Hello,

We supply small restaurants, cafés and sandwich counters, and want a countertop commercial food steamer that reheats and steams single portions during service. We expect to sell 1,500 a year, as a middle-priced machine.

Our customers have no spare water connection or drain. The machine must carry water for at least 150 portions and be refillable from a jug with one hand, where it stands. Water left from cooking must not run onto the counter. It plugs into an ordinary 120 V, 15 A outlet (NEMA 5-15).

A portion needs about 12 g of steam within 5 seconds of the cook asking for it, and the next one may follow 30 seconds later. The machine should be ready within 15 minutes of switching on.

Food goes in and out at the front. Allow for an area of 300 x 300 mm, food 35 mm high and a load of 2 kg. Whatever carries the food must not tip when it is two thirds of the way out.

Counters are crowded. Closed, and with everything that sticks out except the cord, it may be 600 mm wide, 550 mm deep and 250 mm high. One person has to lift it into place, so 22 kg is the limit.

Everything that gets dirty each day must come off without tools and fit in a sink. Our water is hard, so the cook must also be able to reach and descale the place where steam is made, again without tools.

Kitchens reach 40 °C, with steam, grease and splashes. No air opening in the sides may be wider than 8 mm.

Regards,
Purchasing, catering equipment

---

**What the brief comes down to**

The hard requirement is the burst. I size it at 14 g, a little over the 12 g asked. Heating 14 g from 20 °C and boiling it takes 14 × (4.19 × 80 + 2,257) = 36 kJ. The outlet gives 1,800 W, so the heat must be stored beforehand. The other loads are 2 kg on a drawn-out tray, 40 °C air round the electronics, and scale.

**Where the steam comes from**

1. *Hot metal, not a boiler.* At 1,410 W a boiler at room pressure makes 1,410 / 2,257 = 0.62 g/s, so 12 g takes 19 s. A pressurised boiler could store the burst, but it is a pressure vessel and hard to descale. I shoot water into a hot aluminium dish instead.

2. *Size of the dish.* The casting weighs about 4.4 kg with its heater. One shot cools it by 36 / (4.4 × 0.9) = 9 K, and the heater restores that in 36,000 / 1,410 = 26 s. The dish floor is 223 mm across round a 58 mm boss, so 14 ml lies only 0.4 mm deep.

3. *Material.* A356 aluminium casts well round a tubular heater and spreads its heat. It runs at 190 °C. At the mounting screws it grows 143.5 × 21.5e-6 × 170 = 0.5 mm, and the warm steel roof follows part of that. The 5 mm holes round M4 screws give 0.5 mm of radial play.

4. *Steam path.* Steam rises over a ledge and the boss and goes down 18 ports of 10 mm and 8 of 8 mm, 1,816 mm² in all. Even if 14 g (23 L) flashed in one second, it would pass at 13 m/s and lift the cover with about 3 N. One wing nut bows the 2 mm cover by 1 mm, which presses it on the rim with about 165 N. No gasket is needed.

**Fitting it under 250 mm**

5. *Generator above the food.* Below the food it would catch drips, and descaling would mean emptying the cavity. Above, it opens once the top cover is off. Cavity, generator and cover stack to 155 mm on 51 mm legs.

6. *Tank beside the cavity.* Behind it, a 2.8 L tank 378 mm wide and 120 mm high would be 62 mm deep. With body, vent and handle that makes 379 + 62 + 25 + 88 = 554 mm, over the limit. The tank stands in a 119 mm wide bay on the right, over the pump and behind the controls.

7. *A drawer, not a lid or a door.* The generator occupies the top, and a hinged door would lie in the cook's way. The tray's front is the door.

**Keeping 2 kg level on a drawn-out tray**

8. The tray slides on two 3 mm ribs in a removable liner. Channel rails carry the liner, and their upper lips lie 1 mm over the tray's sides. At 233 mm out, the 20 N load and the tray's own 21 N or so lift the rear with (20 × 58 + 21 × 104) / 94 = 36 N, or 18 N a side. With all 2 kg at the grid's front edge it is 71 N, or 35 N a side. Acting 5 mm from the wall, that bends 10 mm of the 1 mm lip to about 105 MPa; 304 yields at 205 MPa, so the lips hold.

9. Liner and tray fall 1.5° to the rear. Condensate runs between two dams to a tail inside the vent and drops into a drip pan under the floor. The pan holds 238 × 340 × 33 mm = 2.67 L, enough for a full tank's 2.65 L, and hangs 8 mm above the counter. The tray has only three rows of holes, at its rear: at 233 mm out they are still 29 mm inside the liner's front edge, where holes further forward would drip on the counter.

**Moving water only when asked**

10. A full tank stands 51 mm above the dish's inlets, so water would run in by itself. That head is 0.005 bar; the pump's check valves open at 0.1 bar. At 14 ml/s, a shot takes one second.

11. An overflow pipe 6 mm below the rim leads an overfill past the electrics and out under the floor. It leaves 2.65 L of the tank's 2.79 L. The lid swings to 106°, so it stays up while the cook pours.

**Power and heat**

12. The heater draws 1,410 / 120 = 11.75 A and the 30 VA transformer 0.25 A. A two-pole rocker breaks both lines. A 220 °C manual-reset thermostat and a solid state relay stand in the heater's loop. The board carries low voltage only.

13. The relay loses 14 W. Its finned sink, about 2.2 K/W, stands outside on the rear wall, in the kitchen's air and not in the warm bay.

**Making 1,500 a year**

- *Chassis and covers:* 304 sheet, 1 mm, punched or laser cut and folded. This volume does not pay for drawing tools. Laps are mostly 15 mm for spot welding; the foot of the cavity's walls is seam welded.
- *Tank and drip pan:* folded shells with separate sides, TIG welded. The tank is welded into the access cover.
- *Generator:* gravity die cast round the heater, with 3° draft. Ring and boss end in one plane, so the risers come off in one saw cut; rim, ledge and boss are then milled in one set-up.
- *Legs and stud:* turned from 303 bar.
- *Trivet:* 304 flat bar and 3 mm wire, resistance welded. Two bowed wires spring into slots in the tray.
- *Handle, knob, keypad, feet:* moulded in phenolic, glass-filled nylon, silicone and EPDM.
- *Bought:* heater, pump, transformer, relay, thermostat, thermocouple, switches, fittings, hoses, seals, cord and fasteners.

**Assembly, from the floor up**

1. Weld nuts, leg pads and runners to the floor. Add the left wall and control box with their rails, then the roof. Fit legs and feet.
2. Fit label, window, keypad, board and switches.
3. Dress the generator with stud, tubes, fittings and thermocouple; screw it to the roof.
4. Fit transformer, pump, terminal strip, relay with sink, thermostat and cord; wire them.
5. Clamp the hoses to pump and generator; fit spacers and upper deck with its seal.
6. Lower the access cover with its tank, clamping the suction hose while it is held up. Screw on both side covers.
7. Put in diffuser, generator cover and wing nut, then liner, vent, top cover, pan and tray.

**Check against the brief**

- Width 600 mm: met, 540 over lid and screw heads.
- Depth 550 mm: met, 498 from handle to heat sink.
- Height 250 mm: met, 218.
- Mass 22 kg: **missed**, estimated at 22.4 kg. Top, end and access covers, deck, vent, liner, pan, tank and tank lid weigh 7.7 kg; 0.8 mm sheet must save a fifth, 1.5 kg, which leaves 1.1 kg. Their bends, laps and stiffness have to be worked out anew for it. An inner skin of 0.5 mm sheet, 370 mm square, takes 0.5 kg of what is left; the rest is for insulation and errors of the estimate, so weigh the first machine.
- 15 A outlet: met, (1,410 + 30) / 120 = 12 A. A plugged-in appliance may draw 80% of 15 A, which is just that; a 1,770 W heater would take all 15 A and leave no margin at 120 V. The 12 A is nominal, so the heater must be ordered without a plus tolerance.
- 12 g within 5 s: to be tested.
- A portion every 30 s: to be tested; heating needs 26 s plus losses (22 s for 12 g).
- Ready in 15 min: to be tested. Heating the casting alone takes 4.4 × 0.9 × 170 / 1.41 = 480 s.
- 150 portions: met, 2,530 / 14 = 180 at 14 g; the filter's openings start 5 mm above the tank's floor, so the last 0.12 L stays behind.
- One-handed refill: met, the lid stays up by itself over a 98 x 238 mm opening, 217 mm above the counter.
- Food 300 x 300 x 35 mm: met, a 330 x 330 grid with 40 mm free under the front lintel.
- 2 kg at two thirds out: met by calculation, 105 of 205 MPa in the lips.
- Water off the counter: **missed** in part. The pan catches the condensate if it is emptied at each refill: the 2.53 L that a full tank can give stands 31 mm deep in it, where a pan 20 mm deep would run over at 1.6 L. That is under 2 mm below its rim, so a full pan must be drawn out gently and held level, since past half way its runners let it tip. It must become deeper, on longer legs; the height limit leaves 32 mm. The wet tray can still drip through its holes when it is drawn out more than 262 mm, so a catch must halt it sooner and release it for washing; and an overfilled tank spills onto the counter. The overflow is fresh water, not water left from cooking, and comes out too far to the right for the pan; Purchasing must say whether that is allowed. Test whether the tray's wet underside drips sooner.
- Daily cleaning without tools: met for tray, trivet, liner, vent, top cover and drip pan. The cavity's ceiling, upper walls and rails do not come off and must be wiped in place: missed there. Will Purchasing accept wiping? Fit in a sink is open: the tray is 372 x 439 mm with its handle, the liner 378 x 389 mm, and we need the smallest sink's size.
- Descaling without tools: met, one wing nut opens the dish.
- 40 °C kitchen: to be tested. The relay's base is estimated at 40 + 14 × 2.2 = 71 °C, and bears 80 °C. The bay's air round board and transformer is still to be worked out.
- Steam, grease and splashes: not shown. The right side's slots open straight before the transformer; they need a baffle, then a splash test.
- Side openings 8 mm: met, 6 mm.
- Price: not costed, so a middle price is not shown; parts and labour must be priced before release.

**Weak spots**

- Nothing insulates the generator, so the top cover may reach 80 to 90 °C. It needs an insulated inner skin, closed so that no water gets in when the cover is washed. It is still to be sized: 7 mm is free over the wing nut and 21 mm beside it.
- The tank has no drain. It needs a cock in the suction line, led out through the floor.
- The tray's front has no gasket, so some steam escapes. A silicone lip must keep it off the cook's hand. Its place and section are still to be worked out: nothing latches the tray, so the lip must seal without pushing it out.
- Both water inlets enter on one side, and the copper tube between them does not meter the flow. The nearer inlet needs an orifice, whose bore has to be found.
- If the relay fails closed, only the cut-out protects the generator's silicone seals, which are rated for 250 °C. It trips at 220 °C, since a 260 °C one would let them pass their rating for some minutes. Test that warm-up does not trip it, and that the seals stay under 250 °C with the relay bridged.

**Still too hot and heavy**

The 0.8 mm sheet, the inner skin, the lip and the other changes named above are not yet in the model below. All hold up release, above all the inner skin and lip.

design.py (build123d, millimetres) builds the pieces and their assembly, and ends with product, the parts list, where each made piece names the folder of its shop programs. Its other words: bodies: what moves as one, the first standing still; joins: how the copies of a body hold; joints: a tree, each at 0 in the pose drawn; loose: taken away before the rest moves; flexible: thin and springy; stops: copies that meet at the end of a range; cables: drawn only; order: each copy with the way it comes from, and how far; show: about six seconds of the product at work; comes_out: pulls right out; tube: a soft hose that may be pinched shut; carries: the load of its use; yearly: how many are made in a year; spec: the ratings, loads, sizes and flows of such a product. Part 1 of 2:

FILE: design.py
"""Countertop food steamer, 120 V 1440 W: tank, pump, flash generator and pull-out tray."""
from math import cos, radians, sin, sqrt, tan

from build123d import *


# Body. Its sheet pieces have their origin at its lower front left corner.
W, D, H = 533, 379, 155
T, R = 1, 1  # stainless sheet, inside bend radius
M, B = T / 2, R + T  # to the middle of the sheet; reach of a square bend
LEFT, RIGHT = 36, 414  # the cavity's walls
MID, CY = (LEFT + RIGHT) / 2, D / 2
SILL, ROOF, DECK = 21, 84, 125  # tops of the front sill, the cavity roof and the upper deck
FALL = 1.5  # degrees by which liner and tray fall to the rear
LAP, RIM = 15, 16  # spot-weld flanges, and the floor's side flanges
RETURNS_Y = (28, D - 24)  # where the control box's two returns end; the floor's right flange is butt welded between them
WELD_NUTS = {3: (7.5, 3, 4.5, 0.55), 4: (9, 3.5, 6, 0.65)}  # DIN 929: across flats, height, pilot and its length
WASHERS = {4: (7.6, 0.9), 8: (14.8, 2)}  # DIN 127 B: outside, thickness
LOCK = WASHERS[4][1]
CLEAR4 = 4.5  # clearance hole, M4
SLOT_L, SLOT_W, SLOT_PITCH, BANK_PITCH, SLOT_Z = 60, 6, 12.5, 70.5, 51  # air slots
ACCESS_SCREWS = [(18.5, 141), (D - 14, 141), (CY, 9)]  # y, z
END_SCREWS = [(35, 9), (D - 35, 9)]  # y, z
LEG_H, LEG_D, LEG_IN, SOLE, LEG_TAP, LEG_CHAMFER = 51, 19, 68, 3, 18, 0.8
LEG_GROOVE, GROOVE_W, GROOVE_DEPTH, PAD_D, PAD_T = 5, 2, 0.5, 46, 2  # the groove holds the foot; the pad stiffens the floor
LEGS = [(x, y) for x in (LEG_IN, W - LEG_IN) for y in (LEG_IN, D - LEG_IN)]

# Control panel
RECESS, RECESS_X, RETURN_L, RETURN_ANGLE = 10, 430, 21.5, 25
PANEL_X, LABEL_T = 476.5, 0.5
LAMP_Z, DISPLAY_Z, KEY_Z, BUTTON_Z, ROCKER_Z = 120, 100, 76.5, 46, 22
DISPLAY, KEY, KEY_PITCH, LAMP_D = (52, 19), 13, 17, 6
BUTTON_RIM, BUTTON_CUT = (21, 15), (19.2, 13)  # stock snap-in size
ROCKER_RIM, ROCKER_CUT = (31, 25), (28.5, 22)  # the smallest stock 2-pole rocker for 16 A
BOARD, BOARD_T, BOARD_Z, STANDOFF = (84, 92), 1.6, 102, 12
BOARD_HOLES = [(x, z - BOARD_Z) for x in (-24, 24) for z in (61, 142)]
PLUGS = {"supply": (28, 29, 3, 3.96), "relay": (-32, 29, 2, 2.5), "button": (-6, -41, 2, 3.96), "probe": (-10, 38, 2, 2)}  # first pin, pins and pitch, on the board's back; no two are alike

# Tank and its lid
LID_X, LID_Y, LID_Z = (421, 537), (106, 349), (156, 166.5)
TANK_X, TANK_Y, TANK_DEPTH = (428, 528), (LID_Y[0] + 1.5, LID_Y[1] - 1.5), 120  # 2.8 L
TANK_TOP = LID_Z[1] - T
TANK_FLOOR = TANK_TOP - TANK_DEPTH
PIVOT_X, PIVOT_Z, EAR, LID_OPEN = 425, 160.5, 4.5, 106
TANK_GAP, NIB_L = 0.5, 12  # round the tank in the access cover, filled by the weld; a nib on each side centres the tank and takes the tack
OUTLET_AT, OUTLET_NECK, OUTLET_BORE, OUTLET_BOSS, ELBOW_DROP = (510, 150), 13, 4.5, (16, 16), 7.5
OVERFLOW_AT, OVERFLOW_D, OVERFLOW_L, FREEBOARD = (514, 330), 12, 165, 6

# Top cover, tray, liner, vent, drip pan
COVER_HALF, COVER_BACK, COVER_HEM, COVER_LIP = 187, 373, 77, 7
KNOB_Z, GUARD_D, GUARD_T, KNOB_D, KNOB_NECK, KNOB_L, KNOB_HEAD = 131, 28, 2, 14, 9, 14, 4.5  # knob, plate and handle stand on the cavity's middle
PLATE, PLATE_Z = (52, 19), 96.5
FRONT_Y, FRONT_HALF, FRONT_Z, FRONT_NOTCH, HEM_R, HEM_Z = -4, 186, (14, 76), (9, 13), 2, 68
HANDLE_Z, HANDLE_L, HANDLE_D, CLEAR8 = 45, 85, (17, 29), 8.5
INSERT_D, INSERT_L, CORE_D = 11, 12, (6.4, 5.4)  # the core pin draws through the 6.65 core of the M8 thread
RIB_X, RIB_L, RIB_W, RIB_H = 166, 326, 4, 3  # the tray's ribs keep its holes clear of the liner
TRAY_HALF, TRAY_BACK, TRAY_Z, TRAY_TOP, PERF_D, PERF_PITCH = 184, 350, SILL + T + RIB_H, 54, 6, 30
LEAD_L, LEAD_IN = 25, 7  # tapers that lead tray and drip pan in
BAR_L, BAR_W, BAR_T = 2 * (TRAY_HALF - T) - 0.2, 25, 3  # carries the handle's moment to the tray's sides
RAIL_W, RAIL_H, RAIL_L, RAIL_Y = 6, 4, 340, 155  # trivet
WIRE_D, WIRE_L, WIRE_PITCH, WIRES, WIRE_R = 3, 330, 33, 9, 6
WIRE_Z, CATCH_X = TRAY_Z + T + RAIL_H + WIRE_D / 2, (WIRES + 1) / 2 * WIRE_PITCH
CATCH_OUT, CATCH_L, CATCH_RISE, CATCH_SLOT, CATCH_BITE = 17.5, 40, 8, (43, 4), 0.4  # the outer wires' bows spring into slots in the tray's sides, which press them down
LINER_Y, LINER_TOP, LINER_EAR, TOOTH, DAM = (16, 373), 50, 66, 2, 10
LINTEL, TAIL_HALF, TAIL_L, DRIP, OUTLET_Z = 73, 110, 15, 3, (6, 46)
CHANNEL_L, CHANNEL_LIP, CHANNEL_TOP = 356, 12, TRAY_TOP + 1
VENT_HALF, VENT_D, HOOKS_Z = 185, 25, (52, 134)
PAN_HALF, PAN_Y, PAN_DEPTH, PAN_EDGE, RUNNER_DROP, RUNNER_L, PULL = 120, (60, 402), 43, 10, 11, 300, (35, 20)  # the pan takes a full tank

# Steam generator, about the middle of its underside
GEN_R, SLAB, LEDGE, GEN_H, DRAFT, STOCK = 150, 16, 40, 47, 3, 2
RING_R, RIM_R, DISH_R, BOSS_R, POCKET_R, POCKET_H = 137, 129, 111.5, 29, 24, 13
PORT_R, PORT_D, PORTS, BOSS_PORT_R, BOSS_PORT_D, BOSS_PORTS = 121, 10, 18, 19, 8, 8
GEN_SCREW_R, GEN_SCREW_ANGLE, GEN_HOLE = 143.5, 30, 5  # the holes leave room for the casting to grow when hot
HEATER_D, HEATER_R, HEATER_BEND, HEATER_LEG, HEATER_END, HEATER_ANGLE = 8.5, 80, 15, 21, 168, 50
LUG_ANGLE, LUG_HALF, SENSOR_R, SENSOR_GAP, RETAINER_Y, RETAINER_TAP = -50, 38, 158, 7, 26, 9
SENSOR_D, WELL_D, BULB_L, PROBE_L = 4, 4.2, 56, 40
WELLS = [(-SENSOR_GAP, BULB_L), (SENSOR_GAP, PROBE_L)]  # high limit, thermocouple
INLET_Y, INLET_Z, PAD_X, INLET_TAP = PORT_R * sin(radians(360 / PORTS)), 24, 139, 9
NPT, NPT_PITCH, NPT_DRILL, NPT_IN = 10, 0.941, 8.73, 7  # 1/8 NPT; the taper is drawn straight at its mean diameter
UNC, UNC_PITCH, UNC_DRILL, STUD_TAP = 6.35, 1.27, 5.1, 14  # 1/4-20 UNC
STUD_IN, STUD_AF, STUD_OUT, STUD_RUN_OUT, STUD_NECK = 12, 11, 15, 2, 4.7
STUD_HEX = GEN_H - LEDGE - 1  # the wing nut bows the cover 1 mm, down onto the hexagon, for 165 N on the rim; the cover is drawn flat
TUBE_L, TUBE_D, TUBE_BORE, BRANCH_L = 38, 10.3, 6.8, 14  # short, so that the fittings clear the wall
TUBE_X, RUN_X = PAD_X - NPT_IN, PAD_X + TUBE_L - 2 * NPT_IN + BRANCH_L
RUN_D, RUN_WALL, RUN_STOP = 6.35, 0.8, 4  # 1/4 in soft copper tube
DIFFUSER_R, DIFFUSER_FOOT, LID_T = 96, 16, 2
SPACERS = [(MID + x, CY + y) for x in (-150, 150) for y in (-165, 165)]
SPACER_D, SPACER_WALL, SPACER_L = 10, 2, DECK - T - ROOF
DECK_HOLE_R = RING_R + 2

# Control box fittings
PUMP_X, PUMP_Y, PUMP_Z, PUMP_L, PUMP_FEET = 456, 185, 17, 90, 21
TRANSFORMER_AT, TRANSFORMER_FEET, EARTH_AT = (502, 75), 31, (440, 345)
LANE_X, CLIPS_Y, CLIP_D, CLIP_T, CLIP_EYE = 492, (122, 312), 12, 1.2, 14  # the harness and its clips
RELAY_X, RELAY_Z, RELAY_PITCH = 461, 81, 47.6
LIMIT_AT, GLAND_AT, STRIP_AT, FUSE_AT = (436, 135), (442, 19), (485, 22), (517, 27)  # x, z on the rear wall, behind the tank
SINK, SINK_BASE, FIN, FINS, SINK_PITCH = (84, 30, 86), 6, 2, 10, 76  # 2.2 K/W for the relay's 14 W
HOSE_D, HOSE_BORE, HOSE_R, HOSE_Y, LOOP_Y, BARB_L = 10, 6, 25, 44, 285, 13
BARB = [(HOSE_BORE / 2 + r, z) for r, z in ((0.1, 0), (0.1, BARB_L - 4), (0.5, BARB_L - 3), (0, BARB_L))]
GROMMETS, GROMMET_HOLE = [(HOSE_Y, ROOF + INLET_Z), (88, 98), (359, 100)], 16  # y, z

X, Y, Z = Vector(1, 0, 0), Vector(0, 1, 0), Vector(0, 0, 1)
CUT, ON = Mode.SUBTRACT, (Align.CENTER, Align.CENTER, Align.MIN)


def front(x, y, z):
    """A plane that looks toward the cook: its x to the right, its y up."""
    return Plane((x, y, z), X, -Y)


def block(x, y, z, mode=Mode.ADD):
    with Locations((sum(x) / 2, sum(y) / 2, sum(z) / 2)):
        Box(abs(x[1] - x[0]), abs(y[1] - y[0]), abs(z[1] - z[0]), mode=mode)


def rod(at, way, d, length, mode=Mode.ADD):
    with Locations(Plane(at, z_dir=way)):
        Cylinder(d / 2, length, align=ON, mode=mode)


def pierce(at, way, d):
    rod(Vector(at) - way * T, way, d, 3 * T, CUT)


def nut_holes(seats):
    for at, way, d in seats:
        pierce(Vector(at) - way * M, way, WELD_NUTS[d][2] + 0.1)


def folded(way, line, start, end, t=T):
    """Sheet folded along a centre line, with its bends along X, Y or Z from start to end."""
    plane = Plane.YZ if way == X else Plane.XZ if way == Y else Plane.XY
    with BuildPart() as sheet:
        with BuildSketch(plane.offset(start * plane.z_dir.dot(way))):
            with BuildLine():
                FilletPolyline(*line, radius=1.5 * t)
            trace(line_width=t)
        extrude(amount=end - start, dir=way)
    return sheet.part


def prism(plane, outline, depth, mode=Mode.ADD):
    """An outline, drawn out to both sides of its plane."""
    add(extrude(plane * Face(Wire.make_polygon(outline)), depth / 2, both=True, mode=Mode.PRIVATE), mode=mode)


def turned(*profile):
    with BuildPart() as solid:
        with BuildSketch(Plane.XZ):
            Polygon(*profile, align=None)
        revolve(axis=Axis.Z)
    return solid.part


def drilled(d, depth):
    """A blind hole with the drill's point, from z = 0 up."""
    return turned((0, 0), (d / 2, 0), (d / 2, depth), (0, depth + d / 2 / tan(radians(59))))


def hexagon(af, z, height):
    with BuildPart() as solid:
        with BuildSketch(Plane.XY.offset(z)):
            RegularPolygon(af / 2, 6, major_radius=False)
        extrude(amount=height)
    return solid.part


def slots(plane, banks, rows):
    with BuildPart() as cutter:
        with BuildSketch(plane), GridLocations(BANK_PITCH, SLOT_PITCH, banks, rows):
            Rectangle(SLOT_L, SLOT_W)
        extrude(amount=2 * T, both=True)
    return cutter.part


def panel_openings(y, more=0):
    with BuildPart() as cutter:
        with BuildSketch(front(PANEL_X, y, 0)):
            with Locations((0, LAMP_Z)):
                Circle(LAMP_D / 2)
            with Locations((0, DISPLAY_Z)):
                RectangleRounded(*DISPLAY, 3)
            with Locations((0, KEY_Z)), GridLocations(KEY_PITCH, 0, 4, 1):
                RectangleRounded(KEY + 0.6, KEY + 0.6, 3)
            for z, size in ((BUTTON_Z, BUTTON_CUT), (ROCKER_Z, ROCKER_CUT)):
                with Locations((0, z)):
                    Rectangle(size[0] + more, size[1])
        extrude(amount=2 * T, both=True)
    return cutter.part


def ring(r, count, start=0):
    return [(r * cos(radians(start + k * 360 / count)), r * sin(radians(start + k * 360 / count))) for k in range(count)]


GEN_SCREWS = ring(GEN_SCREW_R, 3, GEN_SCREW_ANGLE)
RING_PORTS, CENTRE_PORTS = ring(PORT_R, PORTS, 180 / PORTS), ring(BOSS_PORT_R, BOSS_PORTS)
LUG_AT = Rot(0, 0, LUG_ANGLE) * Pos(SENSOR_R, 0, SLAB)
RETAINER_AT = tuple((LUG_AT * Pos(0, RETAINER_Y)).position)[:2]
GEN_TAPS = [RETAINER_AT, *ring(GEN_SCREW_R, 1, HEATER_ANGLE)]  # M4, for the sensor retainer and the earth wire
FLOOR_SCREWS = [(PUMP_X + s * PUMP_FEET, PUMP_Y) for s in (-1, 1)] + [(TRANSFORMER_AT[0], TRANSFORMER_AT[1] + s * TRANSFORMER_FEET) for s in (-1, 1)]
CLIP_SCREWS = [(LANE_X + CLIP_EYE, y) for y in CLIPS_Y]
STRIP_SCREWS = [(STRIP_AT[0], STRIP_AT[1] + s * 5) for s in (-1, 1)]
# Seats of the weld nuts: place, the way they stand, thread
FLOOR_NUTS = [*[((*at, 0), -Z, 4) for at in FLOOR_SCREWS + CLIP_SCREWS], *[((2 * T, *at), X, 4) for at in END_SCREWS], ((W - 2 * T, *ACCESS_SCREWS[2]), -X, 4)]
STRIP_NUTS = [((x, D, z), Y, 3) for x, z in STRIP_SCREWS]
BOX_NUTS = [((W - 2 * T, *at), -X, 4) for at in ACCESS_SCREWS[:2]]
ROOF_NUTS = [((*at, ROOF - T), -Z, 4) for at in SPACERS + [(MID + x, CY + y) for x, y in GEN_SCREWS]]


# Chassis, spot welded; the cavity's walls are seam welded to the floor, and both ends of its right flange are TIG welded and dressed flush
def make_floor():
    with BuildPart() as floor:
        block((T + B, RECESS_X), (T + B, D - B), (0, T))
        block((RECESS_X, W - T - B), (RECESS + B, D - B), (0, T))
        add(folded(X, [(T + M, SILL), (T + M, M), (LAP, M)], LEFT + M, RIGHT - M))  # front sill
        add(folded(X, [(D - LAP, M), (D - M, M), (D - M, H - T)], LEFT + M, RIGHT - M))  # the cavity's rear wall
        add(folded(Y, [(T + M, RIM), (T + M, M), (LAP, M)], 6, D - 6))
        add(folded(Y, [(W - T - M, RIM), (W - T - M, M), (W - LAP, M)], *RETURNS_Y))  # carries the right legs
        block((MID - TAIL_HALF - 4, MID + TAIL_HALF + 4), (D - T, D), OUTLET_Z, CUT)  # for spent steam and the liner's tail
        for x in (MID - VENT_HALF + M, MID + VENT_HALF - M):
            for z in HOOKS_Z:
                block((x - 1, x + 1), (D - T, D), (z, z + 15), CUT)  # for the vent's hooks
        add(slots(Plane((W - 20, CY + 25, M), Y, Z), 2, 2), mode=CUT)  # air inlet and drain
        for s in (-1, 1):
            pierce((MID + s * TAIL_HALF, D - 12, M), Z, 10)  # drains over the drip pan
        pierce((*OVERFLOW_AT, M), Z, GROMMET_HOLE)
        for at in LEGS:
            pierce((*at, M), Z, 5.5)
        pierce((*EARTH_AT, M), Z, CLEAR4)
        nut_holes(FLOOR_NUTS)
    return floor.part


def make_left_wall():
    x = LEFT - M
    with BuildPart() as wall:
        add(folded(Z, [(T, M), (x, M), (x, D - M), (T, D - M)], 0, H - T))
        fillet(wall.edges().filter_by(Axis.Y).group_by(Axis.X)[0].group_by(Axis.Z)[-1], R)  # into the end cover's bend
        block((LEFT - B, LEFT), (0, D), (0, T + B), CUT)
        block((LEFT - T, LEFT), (5, D - 5), (H - B, H), CUT)  # under the end cover's hook
        add(folded(Y, [(x, LAP), (x, T + M), (x - LAP, T + M)], T + B, D - T - B))
    return wall.part


def make_control_box():
    """The cavity's right wall, folded on into the recessed panel and the rear wall of the controls."""
    x, side, panel = RIGHT + M, W - T - M, RECESS + M
    with BuildPart() as box:
        add(folded(Z, [(side, RETURNS_Y[0]), (side, panel), (RECESS_X + RECESS, panel), (RECESS_X, M), (x, M), (x, D - M), (side, D - M), (side, RETURNS_Y[1])], 0, H - T))
        block((RIGHT, RIGHT + B), (0, D), (0, T + B), CUT)
        add(folded(Y, [(x, LAP), (x, T + M), (x + LAP, T + M)], T + B, D - T - B))  # its corner reliefs are welded shut
        add(panel_openings(panel), mode=CUT)
        for dx, dz in BOARD_HOLES:
            pierce((PANEL_X + dx, panel, BOARD_Z + dz), Y, 4.2)
        for at in GROMMETS:
            pierce((x, *at), X, GROMMET_HOLE)
        block((RELAY_X - 23.5, RELAY_X + 23.5), (D - T, D), (RELAY_Z - 31, RELAY_Z + 31), CUT)  # relay window
        for s in (-1, 1):
            pierce((RELAY_X, D - M, RELAY_Z + s * SINK_PITCH / 2), Y, CLEAR4)
        for (px, pz), d in ((LIMIT_AT, 10.2), (GLAND_AT, 20.2), (FUSE_AT, 12.9)):
            pierce((px, D - M, pz), Y, d)
        nut_holes(BOX_NUTS + STRIP_NUTS)
    return box.part


def make_roof():
    y, z = 4 + M, ROOF - M
    with BuildPart() as roof:
        lintel = [(-T, LINTEL + M), (y, LINTEL + M)]  # closes the gap over the tray's front
        add(folded(X, [*lintel, (y, z), (D - T - M, z), (D - T - M, z - LAP)], LEFT + B, RIGHT - B))
        add(folded(Y, [(LEFT + M, z - LAP), (LEFT + M, z), (RIGHT - M, z), (RIGHT - M, z - LAP)], y - M + B, D - T - B))
        pierce((MID, CY, z), Z, 2 * (PORT_R + PORT_D))
        nut_holes(ROOF_NUTS)
    return roof.part


def make_liner_rail():  # carries the liner and holds the tray down
    x, z0, z1 = RIGHT - MID - M, SILL - M, CHANNEL_TOP + M
    with BuildPart() as rail:
        add(folded(Y, [(x - CHANNEL_LIP, z0), (x, z0), (x, z1), (x - CHANNEL_LIP, z1)], -CHANNEL_L / 2, CHANNEL_L / 2))
    return rail.part


def make_runner():
    x, z, edge, half = PAN_HALF + PAN_EDGE + 1 + M, M - RUNNER_DROP, PAN_HALF + 1, RUNNER_L / 2
    with BuildPart() as runner:
        add(folded(Y, [(x + LAP, -M), (x, -M), (x, z), (edge, z)], -half, half))
        for s in (-1, 1):  # flared mouths
            prism(Plane.XY.offset(z), [(edge, s * half), (edge + LEAD_IN - B, s * half), (edge, s * (half - LEAD_L))], T, CUT)
    return runner.part


def make_leg():
    with BuildPart() as leg:
        rod((0, 0, 0), -Z, LEG_D, LEG_H - SOLE)
        chamfer(leg.edges().filter_by(GeomType.CIRCLE), LEG_CHAMFER)
        add(Pos(0, 0, SOLE - LEG_H + LEG_GROOVE) * make_bush(LEG_D - 2 * GROOVE_DEPTH, LEG_D, GROOVE_W), mode=CUT)
        rod((0, 0, 0), -Z, 5, LEG_TAP, CUT)
        add(Rot(180, 0, 0) * drilled(4.2, LEG_TAP + 4), mode=CUT)
    return leg.part


def make_foot():
    with BuildPart() as foot:
        Cylinder(LEG_D / 2 + 2, 14, align=ON)
        fillet(foot.edges().sort_by(Axis.Z)[0], 2)
        rod((0, 0, SOLE), Z, LEG_D - 0.4, 14, CUT)
        r, z = LEG_D / 2, SOLE + LEG_GROOVE
        add(turned((r, z), (r - GROOVE_DEPTH, z + 0.5), (r - GROOVE_DEPTH, z + GROOVE_W - 0.5), (r, z + GROOVE_W)))  # bead in the leg's groove
    return foot.part


def make_leg_pad():
    with BuildPart() as pad:
        Cylinder(PAD_D / 2, PAD_T, align=ON)
        Hole(5.5 / 2)
    return pad.part


# Covers
def make_end_cover():
    with BuildPart() as cover:
        add(folded(Y, [(M, 0), (M, H - M), (LEFT - T, H - M)], 0, D))
        add(folded(Y, [(LEFT - LAP, H - M), (LEFT + M, H - M), (LEFT + M, H - 8)], 6, D - 6))  # hooks over the left wall
        add(slots(Plane((M, CY, SLOT_Z), Y, X), 3, 5), mode=CUT)
        add(slots(Plane((M, CY, H - 30), Y, X), 3, 3), mode=CUT)
        for at in END_SCREWS:
            pierce((M, *at), X, CLEAR4)
    return cover.part

def make_access_cover():
    x, a = W - M, radians(RETURN_ANGLE)
    corner = B - (R + M) * tan(radians(45 + RETURN_ANGLE / 2))
    with BuildPart() as cover:
        add(folded(Y, [(RIGHT - T, H - M), (x, H - M), (x, 0)], B, D))  # lies across the cavity's wall
        block((RIGHT - T, W - B), (0, B), (H - T, H))
        add(folded(Z, [(x, LAP), (x, corner), (x - RETURN_L * cos(a), corner + RETURN_L * sin(a))], 0, H - B))
        add(folded(X, [(D - LAP, H - M), (D + B - M, H - M), (D + B - M, H - 8)], RIGHT - T, W - B))  # sheds spills behind the rear wall
        with BuildSketch(Plane((sum(TANK_X) / 2, sum(TANK_Y) / 2, H - T))):
            w, l = (b - a + 2 * TANK_GAP for a, b in (TANK_X, TANK_Y))
            Rectangle(w, l)
            for a, size in ((0, w), (90, l)):
                with PolarLocations(size / 2, 2, a):
                    Rectangle(2 * TANK_GAP - 0.1, NIB_L, mode=CUT)
        extrude(amount=T, mode=CUT)
        add(slots(Plane((x, CY, SLOT_Z), Y, X), 4, 6), mode=CUT)
        for at in ACCESS_SCREWS:
            pierce((x, *at), X, CLEAR4)
    return cover.part


def make_upper_deck():
    z = DECK - M
    with BuildPart() as deck:
        add(folded(X, [(2, ROOF + M), (2, z), (D - B, z), (D - B, ROOF + M)], LEFT + M, RIGHT - M))
        pierce((MID, CY, z), Z, 2 * DECK_HOLE_R)
        for at in SPACERS:
            pierce((*at, z), Z, CLEAR4)
    return deck.part


def make_spacer():
    with BuildPart() as spacer:
        Cylinder(SPACER_D / 2, SPACER_L, align=ON)
        Hole(SPACER_D / 2 - SPACER_WALL)
    return spacer.part


def make_top_cover():
    """Stands on the deck by its sides; lifted by the knob, it tips on their rear corners."""
    x, z, back = COVER_HALF - M, H - M, COVER_BACK - M
    with BuildPart() as cover:
        add(folded(X, [(M, COVER_HEM), (M, z), (back, z), (back, H - COVER_LIP)], B - COVER_HALF, COVER_HALF - B))
        block((-COVER_HALF, COVER_HALF), (0, T), (COVER_HEM, H - B))
        add(folded(Y, [(-x, DECK), (-x, z), (x, z), (x, DECK)], B, COVER_BACK - B))
        pierce((0, M, KNOB_Z), Y, CLEAR4)
    return cover.part

def make_name_plate():
    with BuildPart() as plate:
        with BuildSketch():
            RectangleRounded(*PLATE, 3)
        extrude(amount=LABEL_T)
    return plate.part


def make_knob_guard():
    with BuildPart() as guard:
        Cylinder(GUARD_D / 2, GUARD_T, align=ON)
        Hole(CLEAR4 / 2)
    return guard.part


def make_knob():
    with BuildPart() as knob:
        add(turned((0, 0), (KNOB_NECK / 2 - 0.2, 0), (KNOB_NECK / 2, KNOB_L - KNOB_HEAD - 1.5), (KNOB_D / 2, KNOB_L - KNOB_HEAD), (KNOB_D / 2 - 0.1, KNOB_L), (0, KNOB_L)))
        fillet(knob.edges().filter_by(GeomType.CIRCLE).sort_by(Axis.Z)[1::2], 1)
        add(turned((0, 0), (2.5, 0), (2.5, 6), (2.3, 6), (2.2, KNOB_L - 3), (0, KNOB_L - 3)), mode=CUT)  # for an M4 insert
    return knob.part


def make_vent():
    x, back = VENT_HALF - M, D + VENT_D - M
    with BuildPart() as vent:
        add(folded(X, [(D, H - M), (back, H - M), (back, M), (D + M, M), (D + M, 7)], B - VENT_HALF, VENT_HALF - B))  # a gutter below; its corners are welded shut
        block((-VENT_HALF, VENT_HALF), (D - T, D + VENT_D - B), (H - T, H))  # lies on the rear wall's edge
        add(folded(Z, [(-x, D), (-x, back), (x, back), (x, D)], B, H - B))
        for s in (-1, 1):
            for z in HOOKS_Z:  # hooks
                block((s * x - M, s * x + M), (D - 5.5, D), (z, z + 8))
                block((s * x - M, s * x + M), (D - 5.5, D - 2), (z - 6, z))
        add(slots(front(0, back, H - 25), 4, 2), mode=CUT)  # spent steam
        block((-TAIL_HALF - 4, TAIL_HALF + 4), (D, D + TAIL_L), (0, LAP), CUT)  # condensate falls through into the drip pan
    return vent.part


# Tank, TIG welded; its upright seams are dressed flush
def make_tank_shell():
    y0, y1, z = TANK_Y[0] + M, TANK_Y[1] - M, TANK_FLOOR - M
    with BuildPart() as shell:
        add(folded(X, [(y0, TANK_TOP), (y0, z), (y1, z), (y1, TANK_TOP)], *TANK_X))
        for y in (y0, y1):  # ears for the lid's pivots
            block((PIVOT_X, TANK_X[0]), (y - M, y + M), (PIVOT_Z - EAR, PIVOT_Z + EAR))
            rod((PIVOT_X, y - M, PIVOT_Z), Y, 2 * EAR, T)
            pierce((PIVOT_X, y, PIVOT_Z), Y, 3.1)
        for at, d in ((OUTLET_AT, OUTLET_NECK), (OVERFLOW_AT, OVERFLOW_D)):
            pierce((*at, z), Z, d + 0.2)
    return shell.part


def make_tank_side():
    with BuildPart() as side:
        with BuildSketch() as outline:
            Rectangle(TANK_Y[1] - TANK_Y[0] - 2 * T, TANK_DEPTH, align=(Align.CENTER, Align.MIN))
            fillet(outline.vertices().group_by(Axis.Y)[0], R)
        extrude(amount=T)
    return side.part


def barb(bore=4):
    """A tail for 6 mm hose, from z = 0 up."""
    return turned((bore / 2, 0), *BARB, (bore / 2, BARB_L))


def make_tank_outlet():  # a boss for the filter's stem and a 1/8 NPT elbow
    with BuildPart() as outlet:
        rod((0, 0, 0), -Z, OUTLET_NECK, T)
        rod((0, 0, 0), Z, *OUTLET_BOSS)
        Hole(OUTLET_BORE / 2)
        with Locations(Plane((0, 0, OUTLET_BOSS[1]), z_dir=-Z)):
            add(drilled(NPT_DRILL, INLET_TAP + 2), mode=CUT)
            Cylinder(NPT / 2, INLET_TAP, align=ON, mode=CUT)
    return outlet.part


def make_overflow():  # takes an overfill out under the machine, and lets the tank breathe
    return make_bush(OVERFLOW_D - 2 * T, OVERFLOW_D, OVERFLOW_L)


def make_tank_lid():
    (x0, x1), (y0, y1), z0, z = LID_X, LID_Y, LID_Z[0], LID_Z[1] - M
    with BuildPart() as lid:
        add(folded(X, [(y0 + M, z0), (y0 + M, z), (y1 - M, z), (y1 - M, z0)], x0, x1 - B))
        fillet(lid.edges().filter_by(Axis.Y).group_by(Axis.X)[0].group_by(Axis.Z)[0], 4)
        add(folded(Y, [(x0, z), (x1 - M, z), (x1 - M, z0)], y0 + B, y1 - B))
        for y in (y0 + M, y1 - M):
            pierce((PIVOT_X, y, PIVOT_Z), Y, 4.2)
    return lid.part


# Liner, tray and drip pan, about the cavity's middle
def make_liner():
    x, z, (y0, y1), side, stop = FRONT_HALF - M, SILL + M, LINER_Y, SILL + B, FRONT_Y + T
    with BuildPart() as liner:
        add(folded(Y, [(-x, LINER_TOP), (-x, z), (x, z), (x, LINER_TOP)], y0, y1))
        with BuildSketch(Plane.YZ) as ear:  # the tray's stop, and a tooth that drops behind the sill
            Polygon((y0, side), (y0, LINER_TOP), (10, LINER_TOP), (10, LINER_EAR), (stop, LINER_EAR), (stop, side + 5), (B + M, side + 5),
                    (B + M, SILL - TOOTH), (2 * B, SILL - TOOTH), (y0 - T, side), align=None)
            fillet(ear.vertices().group_by(Axis.Y)[-1], 3)
        for s in (-1, 1):
            add(Pos(s * x, 0, 0) * extrude(ear.sketch, M, both=True, mode=Mode.PRIVATE))
            add(folded(X, [(y1 - LAP, z), (y1 + B - M, z), (y1 + B - M, SILL + DAM)], *sorted((s * (TAIL_HALF + B), s * (FRONT_HALF - B - T)))))  # dams; their outer corners are welded shut
        add(folded(X, [(-M, 0), (-M, z), (y0 + LAP, z)], 7 - FRONT_HALF, FRONT_HALF - 7))
        block((LEFT - MID, RIGHT - MID), (-T, 0), (0, SILL - R))
        add(folded(X, [(y1, z), (y1 + TAIL_L - 2 * DRIP, z), (y1 + TAIL_L, z - DRIP)], -TAIL_HALF, TAIL_HALF))  # drip edge, inside the vent
    return liner.part


def make_tray_sheet():
    x, z, y = TRAY_HALF - M, TRAY_Z + M, FRONT_Y + T + M
    flat, taper, rear_top = TRAY_HALF - B, TRAY_BACK - LEAD_L, TRAY_TOP - 10
    with BuildPart() as tray:
        add(folded(X, [(y, HANDLE_Z + LAP), (y, z), (TRAY_BACK - M, z), (TRAY_BACK - M, rear_top)], -flat, flat))
        prism(Plane.XY, [(flat, taper - B), (flat - T, taper - B), (flat - T, taper + B), (flat - LEAD_IN, TRAY_BACK - B), (flat - LEAD_IN, TRAY_BACK), (flat, TRAY_BACK)], 2 * TRAY_TOP, CUT)
        add(folded(Y, [(0, z), (x, z), (x, TRAY_TOP)], y - M + B, taper - B))
        add(folded(Z, [(x, taper - LAP), (x, taper), (x - LEAD_IN, TRAY_BACK)], TRAY_Z + B, TRAY_TOP))  # the side's end turns in
        prism(Plane.YZ, [(taper + B, TRAY_TOP), (TRAY_BACK + T, rear_top), (TRAY_BACK + T, TRAY_TOP)], 2 * TRAY_HALF, CUT)
        with Locations((x, TRAY_BACK / 2, WIRE_Z + CATCH_OUT * sin(radians(CATCH_RISE)) + WIRE_D / 2 - CATCH_BITE)):
            Box(T, *CATCH_SLOT, align=(Align.CENTER, Align.CENTER, Align.MAX), mode=CUT)
        split(bisect_by=Plane.YZ)
        mirror(about=Plane.YZ)
        with BuildSketch(Plane((0, TRAY_BACK / 2 + 4 * PERF_PITCH, TRAY_Z))), GridLocations(PERF_PITCH, PERF_PITCH, 11, 3):  # at the rear, over the liner when the tray is two thirds out
            Circle(PERF_D / 2)
        extrude(amount=T, mode=CUT)
        pierce((0, y, HANDLE_Z), Y, CLEAR8)
    return tray.part


def make_tray():
    with BuildPart() as tray:
        add(make_tray_sheet())
        for z, mode in ((0, Mode.ADD), (T, CUT)):  # embossed ribs
            with BuildSketch(Plane((0, TRAY_BACK / 2, TRAY_Z - RIB_H + z))), GridLocations(2 * RIB_X, 0, 2, 1):
                RectangleRounded(RIB_W, RIB_L, R)
            extrude(amount=RIB_H, taper=-45, mode=mode)
    return tray.part


def make_tray_front():
    y, (z0, z1) = FRONT_Y + M, FRONT_Z
    with BuildPart() as plate:
        with BuildSketch(Plane.YZ):
            with BuildLine():
                face = Line((y, z0), (y, z1 - HEM_R - T))
                hem = JernArc(face @ 1, face % 1, HEM_R + M, 180)
                Line(hem @ 1, ((hem @ 1).X, HEM_Z))
            trace(line_width=T)
        extrude(amount=FRONT_HALF, both=True)
        for s in (-1, 1):
            block((s * FRONT_HALF, s * (FRONT_HALF - FRONT_NOTCH[0])), (y - M, y + M), (z0, z0 + FRONT_NOTCH[1]), CUT)
        pierce((0, y, HANDLE_Z), Y, CLEAR8)
    return plate.part


def make_handle_bar():
    with BuildPart() as bar:
        Box(BAR_W, BAR_T, BAR_L)
        rod((0, -BAR_T, 0), Y, CLEAR8, 2 * BAR_T, CUT)
    return bar.part


def make_handle():
    with BuildPart() as handle:
        Cone(HANDLE_D[0] / 2, HANDLE_D[1] / 2, HANDLE_L, align=ON)
        fillet(handle.edges().sort_by(Axis.Z)[-1], 1.5)
        add(turned((0, 0), (INSERT_D / 2, 0), (INSERT_D / 2, INSERT_L), (CORE_D[0] / 2, INSERT_L), (CORE_D[1] / 2, HANDLE_L - 10), (0, HANDLE_L - 10)), mode=CUT)  # cored behind its moulded-in M8 insert
    return handle.part


def swept(line, radius, d, bore=0):
    with BuildPart() as solid:
        with BuildLine() as path:
            FilletPolyline(*line, radius=radius)
        with BuildSketch(Plane(line[0], z_dir=Vector(line[1]) - Vector(line[0]))):
            Circle(d / 2)
            if bore:
                Circle(bore / 2, mode=CUT)
        sweep(path=path.wire())
    return solid.part


def make_trivet_rail():
    with BuildPart() as rail:
        Box(RAIL_W, RAIL_H, RAIL_L)
    return rail.part


def make_trivet_wire():
    with BuildPart() as wire:
        Cylinder(WIRE_D / 2, WIRE_L)
    return wire.part


def make_trivet_catch():
    half = [(0, WIRE_L / 2, 0), (0, CATCH_L / 2 + CATCH_OUT, 0), (CATCH_OUT, CATCH_L / 2, 0)]
    return swept([(x, -y, z) for x, y, z in half] + half[::-1], WIRE_R, WIRE_D)


def make_drip_pan():
    y0, y1, z = PAN_Y[0] + M, PAN_Y[1] - M, M - PAN_DEPTH
    with BuildPart() as pan:
        add(folded(X, [(y0, -LAP), (y0, z), (y1, z), (y1, 2 * T - RUNNER_DROP)], -PAN_HALF, PAN_HALF))
        add(folded(X, [(y0, -LAP), (y0, -2.5), (y0 - PULL[0], -2.5), (y0 - PULL[0], -PULL[1])], -PAN_HALF - PAN_EDGE, PAN_HALF + PAN_EDGE))  # pull; its ends meet the runners
        fillet(pan.edges().filter_by(Axis.Y).group_by(Axis.Y)[0].group_by(Axis.Z)[0], 5)
    return pan.part


def make_pan_side():
    x, z, half = PAN_HALF - M, T + M - RUNNER_DROP, (PAN_Y[1] - PAN_Y[0]) / 2 - T
    with BuildPart() as side:
        add(folded(Y, [(x, T - PAN_DEPTH), (x, z), (PAN_HALF + PAN_EDGE, z)], -half, half))
        fillet(side.edges().filter_by(Axis.X).group_by(Axis.Z)[0], R)
        edge = PAN_HALF + PAN_EDGE
        for s in (-1, 1):  # lead-ins
            prism(Plane.XY.offset(z), [(edge, s * half), (edge - LEAD_IN + B, s * half), (edge, s * (half - LEAD_L))], T, CUT)
    return side.part


# Steam generator
def make_heater():
    """Sheathed element, bent to a ring by its supplier and cast in."""
    y = HEATER_LEG + HEATER_BEND
    x = sqrt((HEATER_R + HEATER_BEND) ** 2 - y**2)
    tx, ty = (v * HEATER_R / (HEATER_R + HEATER_BEND) for v in (x, y))
    with BuildPart() as heater:
        with BuildLine() as path:
            Line((HEATER_END, HEATER_LEG), (x, HEATER_LEG))
            TangentArc((x, HEATER_LEG), (tx, ty), tangent=(-1, 0))
            ThreePointArc((tx, ty), (-HEATER_R, 0), (tx, -ty))
            TangentArc((x, -HEATER_LEG), (tx, -ty), tangent=(-1, 0))
            Line((x, -HEATER_LEG), (HEATER_END, -HEATER_LEG))
        with BuildSketch(Plane((HEATER_END, HEATER_LEG, 0), Y, X)):
            Circle(HEATER_D / 2)
        sweep(path=path.wire())
    return heater.part


HEATER_AT = Pos(0, 0, SLAB / 2) * Rot(0, 0, HEATER_ANGLE)


def make_casting():
    """The generator as cast: ring and boss end in one plane, where their risers are sawn off."""
    k, top = tan(radians(DRAFT)), GEN_H + STOCK
    with BuildPart() as dish:
        with BuildSketch(Plane.XZ) as section:
            Polygon((0, POCKET_H), (POCKET_R, POCKET_H), (POCKET_R + POCKET_H * k, 0), (GEN_R - SLAB / 2 * k, 0), (GEN_R, SLAB / 2), (GEN_R - SLAB / 2 * k, SLAB),
                    (RING_R, SLAB), (RING_R - (top - SLAB) * k, top), (DISH_R + (top - SLAB) * k, top), (DISH_R, SLAB), (BOSS_R, SLAB), (BOSS_R - (top - SLAB) * k, top), (0, top), align=None)
            fillet([v for v in section.vertices() if POCKET_H - 1 < v.Y < LEDGE + 1 and 0 < v.X < GEN_R - 5], 2)
        revolve(axis=Axis.Z)
        for height in (SLAB / 2, -SLAB / 2):  # seat of the sensors
            with BuildSketch(Plane.XY.offset(SLAB / 2)), Locations(Rot(0, 0, LUG_ANGLE) * Pos(SENSOR_R - 6, 0)):
                RectangleRounded(44, 2 * LUG_HALF, 6)
            extrude(amount=height, taper=DRAFT)
        with BuildSketch(Plane.XY.offset(SLAB)), Locations((PAD_X - 10, INLET_Y), (PAD_X - 10, -INLET_Y)):
            RectangleRounded(20, 20, 3)  # pads of the water inlets
        extrude(amount=2 * (INLET_Z - SLAB) + 2, taper=DRAFT)
        add(HEATER_AT * make_heater(), mode=CUT)
    return dish.part


def make_generator():
    with BuildPart() as dish:
        add(make_casting())
        rod((0, 0, GEN_H), Z, 2 * RING_R, STOCK, CUT)  # rim, ledge and boss are milled in one set-up
        rod((0, 0, LEDGE), Z, 2 * RIM_R, GEN_H, CUT)
        for places, d in ((RING_PORTS, PORT_D), (CENTRE_PORTS, BOSS_PORT_D), (GEN_SCREWS, GEN_HOLE)):
            with Locations(*places):
                Cylinder(d / 2, LEDGE + 1, align=ON, mode=CUT)
        for at in GEN_TAPS:
            rod((*at, SLAB), -Z, 4, RETAINER_TAP, CUT)
            rod((*at, SLAB), -Z, 3.3, RETAINER_TAP + 2, CUT)
        for x, length in WELLS:
            with Locations(LUG_AT * Pos(x, LUG_HALF, -SLAB / 2) * Rot(90, 0, 0)):
                add(drilled(WELL_D, length), mode=CUT)
        rod((0, 0, LEDGE), -Z, UNC, STUD_TAP, CUT)
        rod((0, 0, LEDGE), -Z, UNC_DRILL, STUD_TAP + 5, CUT)
        for y in (-INLET_Y, INLET_Y):
            rod((PAD_X, y, INLET_Z), -X, NPT, INLET_TAP, CUT)
            rod((PAD_X, y, INLET_Z), -X, NPT_DRILL, PAD_X - DIFFUSER_R, CUT)
    return dish.part


def make_stud():
    r, top = UNC / 2, STUD_HEX + STUD_OUT
    with BuildPart() as stud:
        add(turned((0, -STUD_IN), (r - 0.8, -STUD_IN), (r, 0.8 - STUD_IN), (r, top - 0.8), (r - 0.8, top), (0, top)))
        for z in (-STUD_RUN_OUT, STUD_HEX):  # undercuts, so that the hexagon seats
            add(Pos(0, 0, z) * make_bush(STUD_NECK, UNC, STUD_RUN_OUT), mode=CUT)
        add(hexagon(STUD_AF, 0, STUD_HEX))
    return stud.part


def make_diffuser():
    with BuildPart() as diffuser:
        with BuildSketch(Plane.XY.offset(DIFFUSER_FOOT)):
            Circle(DIFFUSER_R)
            Circle(BOSS_R + 1, mode=CUT)
            with Locations(*ring(42, 18), *ring(60, 18, 10), *ring(78, 18)):
                Circle(3, mode=CUT)
        extrude(amount=T)
        z, x = DIFFUSER_FOOT + M, DIFFUSER_R + 5
        with PolarLocations(0, 3, 60):
            add(folded(Y, [(DIFFUSER_R - 5, z), (x, z), (x, 0)], -10, 10))
    return diffuser.part


def make_generator_cover():
    r = RING_R - 2
    with BuildPart() as cover:
        Cylinder(r, LID_T, align=ON)
        Hole(3.5)
        with PolarLocations(0, 2):  # lifting tabs
            add(folded(Y, [(r - 5, LID_T / 2), (r + 7, LID_T / 2), (r + 7, 15)], -12, 12, LID_T))
    return cover.part


def make_sensor_retainer():  # shuts both sensors in their wells
    y, half = LUG_HALF + 0.5 + M, SENSOR_GAP + 4
    with BuildPart() as retainer:
        add(folded(X, [(RETAINER_Y - 7, M), (y, M), (y, 3 - SLAB)], -half, half))
        pierce((0, RETAINER_Y, M), Z, CLEAR4)
        for x, _ in WELLS:
            block((x - 1.1, x + 1.1), (y - M, y + M), (-SLAB, 1.5 - SLAB / 2), CUT)  # for the leads
    return retainer.part


def make_restrictor():  # soft, so that it is set by hand to where the two fittings stand
    with BuildPart() as tube:
        Cylinder(RUN_D / 2, 2 * (INLET_Y - RUN_STOP))
        Hole(RUN_D / 2 - RUN_WALL)
    return tube.part


# Controls
def make_panel_label():
    with BuildPart() as label:
        block((RECESS_X + RECESS + 1, W - 12), (RECESS - LABEL_T, RECESS), (2, H - 3))
        add(panel_openings(RECESS, 1.4), mode=CUT)
    return label.part


def make_window():
    with BuildPart() as window:
        with BuildSketch():
            RectangleRounded(DISPLAY[0] + 10, 38, 3)
        extrude(amount=1)
    return window.part


KEYPAD_H, TACT_H = STANDOFF - T, 5


def make_keypad():
    """Stands on the board; each key's pip lies over a tactile switch, and the skin returns it."""
    with BuildPart() as keypad:
        with BuildSketch():
            RectangleRounded(4 * KEY_PITCH + 8, KEY + 8, 4)
        extrude(amount=KEYPAD_H)
        with BuildSketch():
            RectangleRounded(4 * KEY_PITCH + 4, KEY + 4, 2)
        extrude(amount=KEYPAD_H - 1, mode=CUT)
        with BuildSketch(Plane.XY.offset(KEYPAD_H)), GridLocations(KEY_PITCH, 0, 4, 1):
            RectangleRounded(KEY, KEY, 3)
        extrude(amount=3)
        fillet(keypad.edges().group_by(Axis.Z)[-1], 0.6)
        with Locations((0, 0, TACT_H + 0.3)), GridLocations(KEY_PITCH, 0, 4, 1):
            Cylinder(4.5, KEYPAD_H - TACT_H - 0.5, align=ON)
    return keypad.part

def make_board():
    with BuildPart() as board:
        with BuildSketch():
            Rectangle(*BOARD)
            with Locations(*BOARD_HOLES):
                Circle(1.6, mode=CUT)
        extrude(amount=BOARD_T)
    return board.part


SINK_HOLES = [s * pitch / 2 for pitch in (RELAY_PITCH, SINK_PITCH) for s in (-1, 1)]


def make_heat_sink():
    with BuildPart() as sink:
        with BuildSketch():
            Rectangle(SINK[0], SINK_BASE, align=(Align.CENTER, Align.MIN))
            with GridLocations((SINK[0] - FIN) / (FINS - 1), 0, FINS, 1):
                Rectangle(FIN, SINK[1], align=(Align.CENTER, Align.MIN))
        extrude(amount=SINK[2] / 2, both=True)
        for z in SINK_HOLES:
            rod((0, 0, z), Y, 4, SINK_BASE, CUT)
    return sink.part


# Bought parts
def make_screw(d, length, head, high):
    with BuildPart() as screw:
        Cylinder(head / 2, high, align=ON)
        fillet(screw.edges().sort_by(Axis.Z)[-1], 0.7 * high)
        rod((0, 0, 0), -Z, d, length)
        with Locations((0, 0, high)):
            Box(d, d / 4, high, mode=CUT)
            Box(d / 4, d, high, mode=CUT)
    return screw.part


def make_handle_bolt():
    with BuildPart() as bolt:
        add(turned((0, -16), (4, -16), (4, 0), (7, 0), (7, 0.7), (5.6, 2.8), (3, 4.4), (0, 4.4)))
        add(hexagon(5, 1.5, 3), mode=CUT)
    return bolt.part


def make_leg_bolt():
    with BuildPart() as bolt:
        add(hexagon(8, 0, 3.5))
        rod((0, 0, 0), -Z, 5, 16)
    return bolt.part


def make_nut(d, af, high):
    with BuildPart() as nut:
        add(hexagon(af, 0, high))
        Hole(d / 2)
    return nut.part


def make_bush(d, outside, length):
    return turned((d / 2, 0), (outside / 2, 0), (outside / 2, length), (d / 2, length))


def make_weld_nut(d):
    af, height, pilot, sunk = WELD_NUTS[d]
    with BuildPart() as nut:
        add(hexagon(af, 0, height - sunk))
        rod((0, 0, 0), -Z, pilot, sunk)
        Hole(d / 2)
    return nut.part


def make_lock_washer(d):
    return make_bush(d + 0.1, *WASHERS[d])


def make_nipple():
    with BuildPart() as nipple:
        Cylinder(NPT / 2, TUBE_L, align=ON)
        rod((0, 0, NPT_IN + 1), Z, TUBE_D, TUBE_L - 2 * (NPT_IN + 1))
        Hole(TUBE_BORE / 2)
    return nipple.part


def make_handle_insert():
    return make_bush(8, INSERT_D, -INSERT_L)

def make_wing_nut():
    with BuildPart() as nut:
        Cone(5.5, 4.5, 5, align=ON)
        with BuildSketch(Plane.XZ):
            Polygon((0, 1), (5, 1), (13.5, 9), (12, 13.5), (8, 13.5), (3.5, 5), (0, 5), align=None)
            mirror(about=Plane.YZ)
        extrude(amount=1.25, both=True)
        Hole(UNC / 2)
    return nut.part


def make_pivot_rivet():
    return turned((0, -1.5), (1.8, -1.5), (3, -0.7), (3, -0.3), (2, -0.3), (2, 1.5), (1.5, 1.5), (1.5, 2.5), (2.05, 2.5), (1.9, 3.5), (0, 3.5))


def make_grommet():
    return turned((6, -2), (8, -2), (9, 0), (8, 0), (8, T), (10, T), (10, T + 2), (6, T + 2))


def make_deck_seal():
    """Grips the edge of the deck's opening and presses on the generator; the deck's underside lies on z = 0."""
    r, r0, r1 = DECK_HOLE_R, RING_R - 1.8, DECK_HOLE_R + 4
    return turned((r0, -1.5), (r1, -1.5), (r1, 0), (r, 0), (r, T), (r1, T), (r1, T + 1.5), (r0, T + 1.5))


def make_filter():
    with BuildPart() as strainer:
        add(turned((1.5, -8), (OUTLET_BORE / 2 - 0.1, -8), (OUTLET_BORE / 2 - 0.1, 0), (9, 0), (9, 4), (7.5, 18), (0, 18), (0, 17), (6.6, 17), (8, 2), (1.5, 2)))
        with Locations((0, 0, 10)), PolarLocations(8, 12):
            Box(4, 1.5, 10, mode=CUT)  # the mesh
    return strainer.part


def make_fitting(ends):
    """Female 1/8 NPT branch toward -x; a 1/4 in compression nut at each end of the run."""
    with BuildPart() as fitting:
        block((-BRANCH_L, 8), (-8, 8), (-8, 8))
        for s in ends:
            rod((0, 0, 0), Y * s, 11, 12)
            add(Plane.XZ.rotated((0, 0, 90 + 90 * s)) * hexagon(13, 12, 11))
            rod((0, -3 * s, 0), Y * s, RUN_D, 26, CUT)
        rod((-BRANCH_L, 0, 0), X, NPT, 10, CUT)
        rod((0, 0, 0), -X, 5, 6, CUT)
    return fitting.part


def make_adapter():
    with BuildPart() as adapter:
        add(turned((2, RUN_STOP), (RUN_D / 2, RUN_STOP), (RUN_D / 2, 26), (4.5, 26), (4.5, 28), (2, 28)))
        add(Pos(0, 0, 28) * barb())
    return adapter.part


def make_outlet_elbow():
    """Its 1/8 NPT thread stands up from the face of the boss, z = 0; the tail points to +y."""
    with BuildPart() as elbow:
        rod((0, 0, -1), Z, NPT, NPT_IN + 1)
        block((-5.5, 5.5), (-5.5, 5.5), (-1, -ELBOW_DROP - 5.5))
        add(Plane((0, 5.5, -ELBOW_DROP), z_dir=Y) * barb())
        rod((0, 0, NPT_IN), -Z, 4, NPT_IN + ELBOW_DROP + 2.5, CUT)
        rod((0, 0, -ELBOW_DROP), Y, 4, 6, CUT)
    return elbow.part


def make_pump():
    """Oscillating solenoid pump in its cradle; it draws at +y."""
    z = PUMP_Z - T
    with BuildPart() as pump:
        block((-PUMP_FEET - 5, PUMP_FEET + 5), (-8, 8), (0, 1.5))
        block((-12, 12), (-PUMP_L / 2, PUMP_L / 2), (0, 1.5))
        rod((0, -PUMP_L / 2, z), Y, 16, PUMP_L)
        rod((0, -12, z), Y, 28, 48)  # coil
        for s in (-1, 1):
            block((-12, 12), (s * PUMP_L / 2, s * (PUMP_L / 2 - 2)), (0, z + 11))
            add(Plane((0, s * PUMP_L / 2, z), z_dir=Y * s) * barb())
            rod((s * PUMP_FEET, 0, 0), Z, CLEAR4, 2, CUT)
        for y in (14, 22, 30):
            block((12, 22), (y - 2.4, y + 2.4), (z - 0.4, z + 0.4))  # two supply tabs and earth
        rod((0, -PUMP_L / 2, z), Y, 4, PUMP_L, CUT)
    return pump.part


def make_hose_clamp():
    with BuildPart() as clamp:
        Cylinder(HOSE_D / 2 + 0.5, 6)
        with Locations((HOSE_D / 2 + 2, -2.5), (HOSE_D / 2 + 2, 2.5)):
            Box(6, 0.7, 4)
        Hole(HOSE_D / 2 - 0.2)
    return clamp.part


def make_transformer():
    with BuildPart() as transformer:
        block((-8, 8), (-TRANSFORMER_FEET - 6, TRANSFORMER_FEET + 6), (0, 1.5))
        block((-12, 12), (-25, 25), (0, 44))
        block((-20, 20), (-16, 16), (9, 36))
        for x, y in TRANSFORMER_TABS:
            block((x - 0.4, x + 0.4), (y - 2.4, y + 2.4), (36, 44))
        with Locations((0, -TRANSFORMER_FEET), (0, TRANSFORMER_FEET)):
            Hole(CLEAR4 / 2)
    return transformer.part


TRANSFORMER_TABS = [(-17, -8), (-17, 8), (17, -10), (17, 0), (17, 10)]  # primary; 0, 12 and 24 V
ROCKER_TABS = [(x, y) for x in (-2, 8) for y in (-5.5, 5.5)]  # in, out
BUTTON_TABS = [(-4, 0), (4, 0)]
RELAY_TABS = [(x, y) for x in (-24.3, 24.3) for y in (-12.7, 12.7)]  # load, control


def make_switch_housing(rim, cut, tabs):
    l, w = cut
    with BuildPart() as housing:
        Box(*rim, 2, align=ON)
        chamfer(housing.edges().group_by(Axis.Z)[-1], 0.5)
        block((0.15 - l / 2, l / 2 - 0.15), (0.15 - w / 2, w / 2 - 0.15), (-17, 0))
        with BuildSketch(Plane.XZ):  # snap wedges
            Polygon((l / 2 - 0.2, -T - LABEL_T), (l / 2 + 0.5, -T - LABEL_T - 0.1), (l / 2 - 0.2, -11), align=None)
            mirror(about=Plane.YZ)
        extrude(amount=w / 5, both=True)
        block((1.15 - l / 2, l / 2 - 1.15), (0.85 - w / 2, w / 2 - 0.85), (-5, 2), CUT)
        for x, y in tabs:
            block((x - 0.4, x + 0.4), (y - 3.15, y + 3.15), (-26, -17))
    return housing.part


def make_rocker():
    r, rise = ROCKER_CUT[0] / 2 - 1.3, 1.8
    with BuildPart() as rocker:
        with BuildSketch(Plane.XZ):
            Circle(r)
            Polygon((0, 1.5), (-r, 1.5 + rise), (-r, -2), (r, -2), (r, 1.5 + rise), align=None, mode=Mode.INTERSECT)
        extrude(amount=ROCKER_CUT[1] / 2 - 1, both=True)
    return rocker.part


def make_button():
    with BuildPart() as button:
        block((1.3 - BUTTON_CUT[0] / 2, BUTTON_CUT[0] / 2 - 1.3), (1 - BUTTON_CUT[1] / 2, BUTTON_CUT[1] / 2 - 1), (-3, 5))
        fillet(button.edges().group_by(Axis.Z)[-1], 0.8)
    return button.part


def make_relay_base():
    with BuildPart() as base:
        Box(60, 45, 3, align=ON)
        with GridLocations(RELAY_PITCH, 0, 2, 1):
            Hole(CLEAR4 / 2)
    return base.part


def make_relay_body():
    with BuildPart() as body:
        block((-29.5, 29.5), (-22, 22), (3, 23))
        for s in (-1, 1):
            block((s * 18.8, s * 30), (-5, 5), (3, 23), CUT)
        with Locations(*[(x, y, 14) for x, y in RELAY_TABS]):
            Box(12, 11, 9, align=ON, mode=CUT)
    return body.part


def make_relay_terminals():
    with BuildPart() as terminals, Locations(*[(x, y, 14) for x, y in RELAY_TABS]):
        Box(10, 9, 1, align=ON)
        Cylinder(3.5, 3.8, align=ON)
    return terminals.part


def make_strip_housing():
    with BuildPart() as housing:
        Box(27, 5.6, 2.5, align=ON)
        with GridLocations(10, 0, 3, 1):
            Box(9, 19, 7.4, align=ON)
            with GridLocations(0, 9.6, 1, 2):
                Cylinder(3.45, 15.5, align=ON)
                with Locations((0, 0, 11)):
                    Cylinder(2.6, 5, align=ON, mode=CUT)
        with GridLocations(10, 0, 2, 1):
            Hole(1.6)
        for x in (-10, 0, 10):
            rod((x, -10, 3.9), Y, 5.4, 20, CUT)
    return housing.part


def make_strip_tubes():
    with BuildPart() as tubes, Locations(*[front(x, 7.5, 3.9) for x in (-10, 0, 10)]):
        add(make_bush(3.5, 5.4, 15))
    return tubes.part


def make_limit():
    """Capillary cut-out with a reset button in its M10 x 0.75 bush; the panel's back lies on z = 0."""
    with BuildPart() as limit:
        block((-14, 14), (-17, 17), (-22, 0))
        rod((0, 0, 0), Z, 10, 11)
        rod((0, 0, 11), Z, 4, 3)
        for x in (-7, 7):
            block((x - 3.15, x + 3.15), (17, 25), (-14.4, -13.6))
    return limit.part


def make_limit_cap():
    return turned((5, 0), (6.5, 0), (6.5, 9), (5.5, 10), (0, 10), (0, 8.5), (5, 8.5))
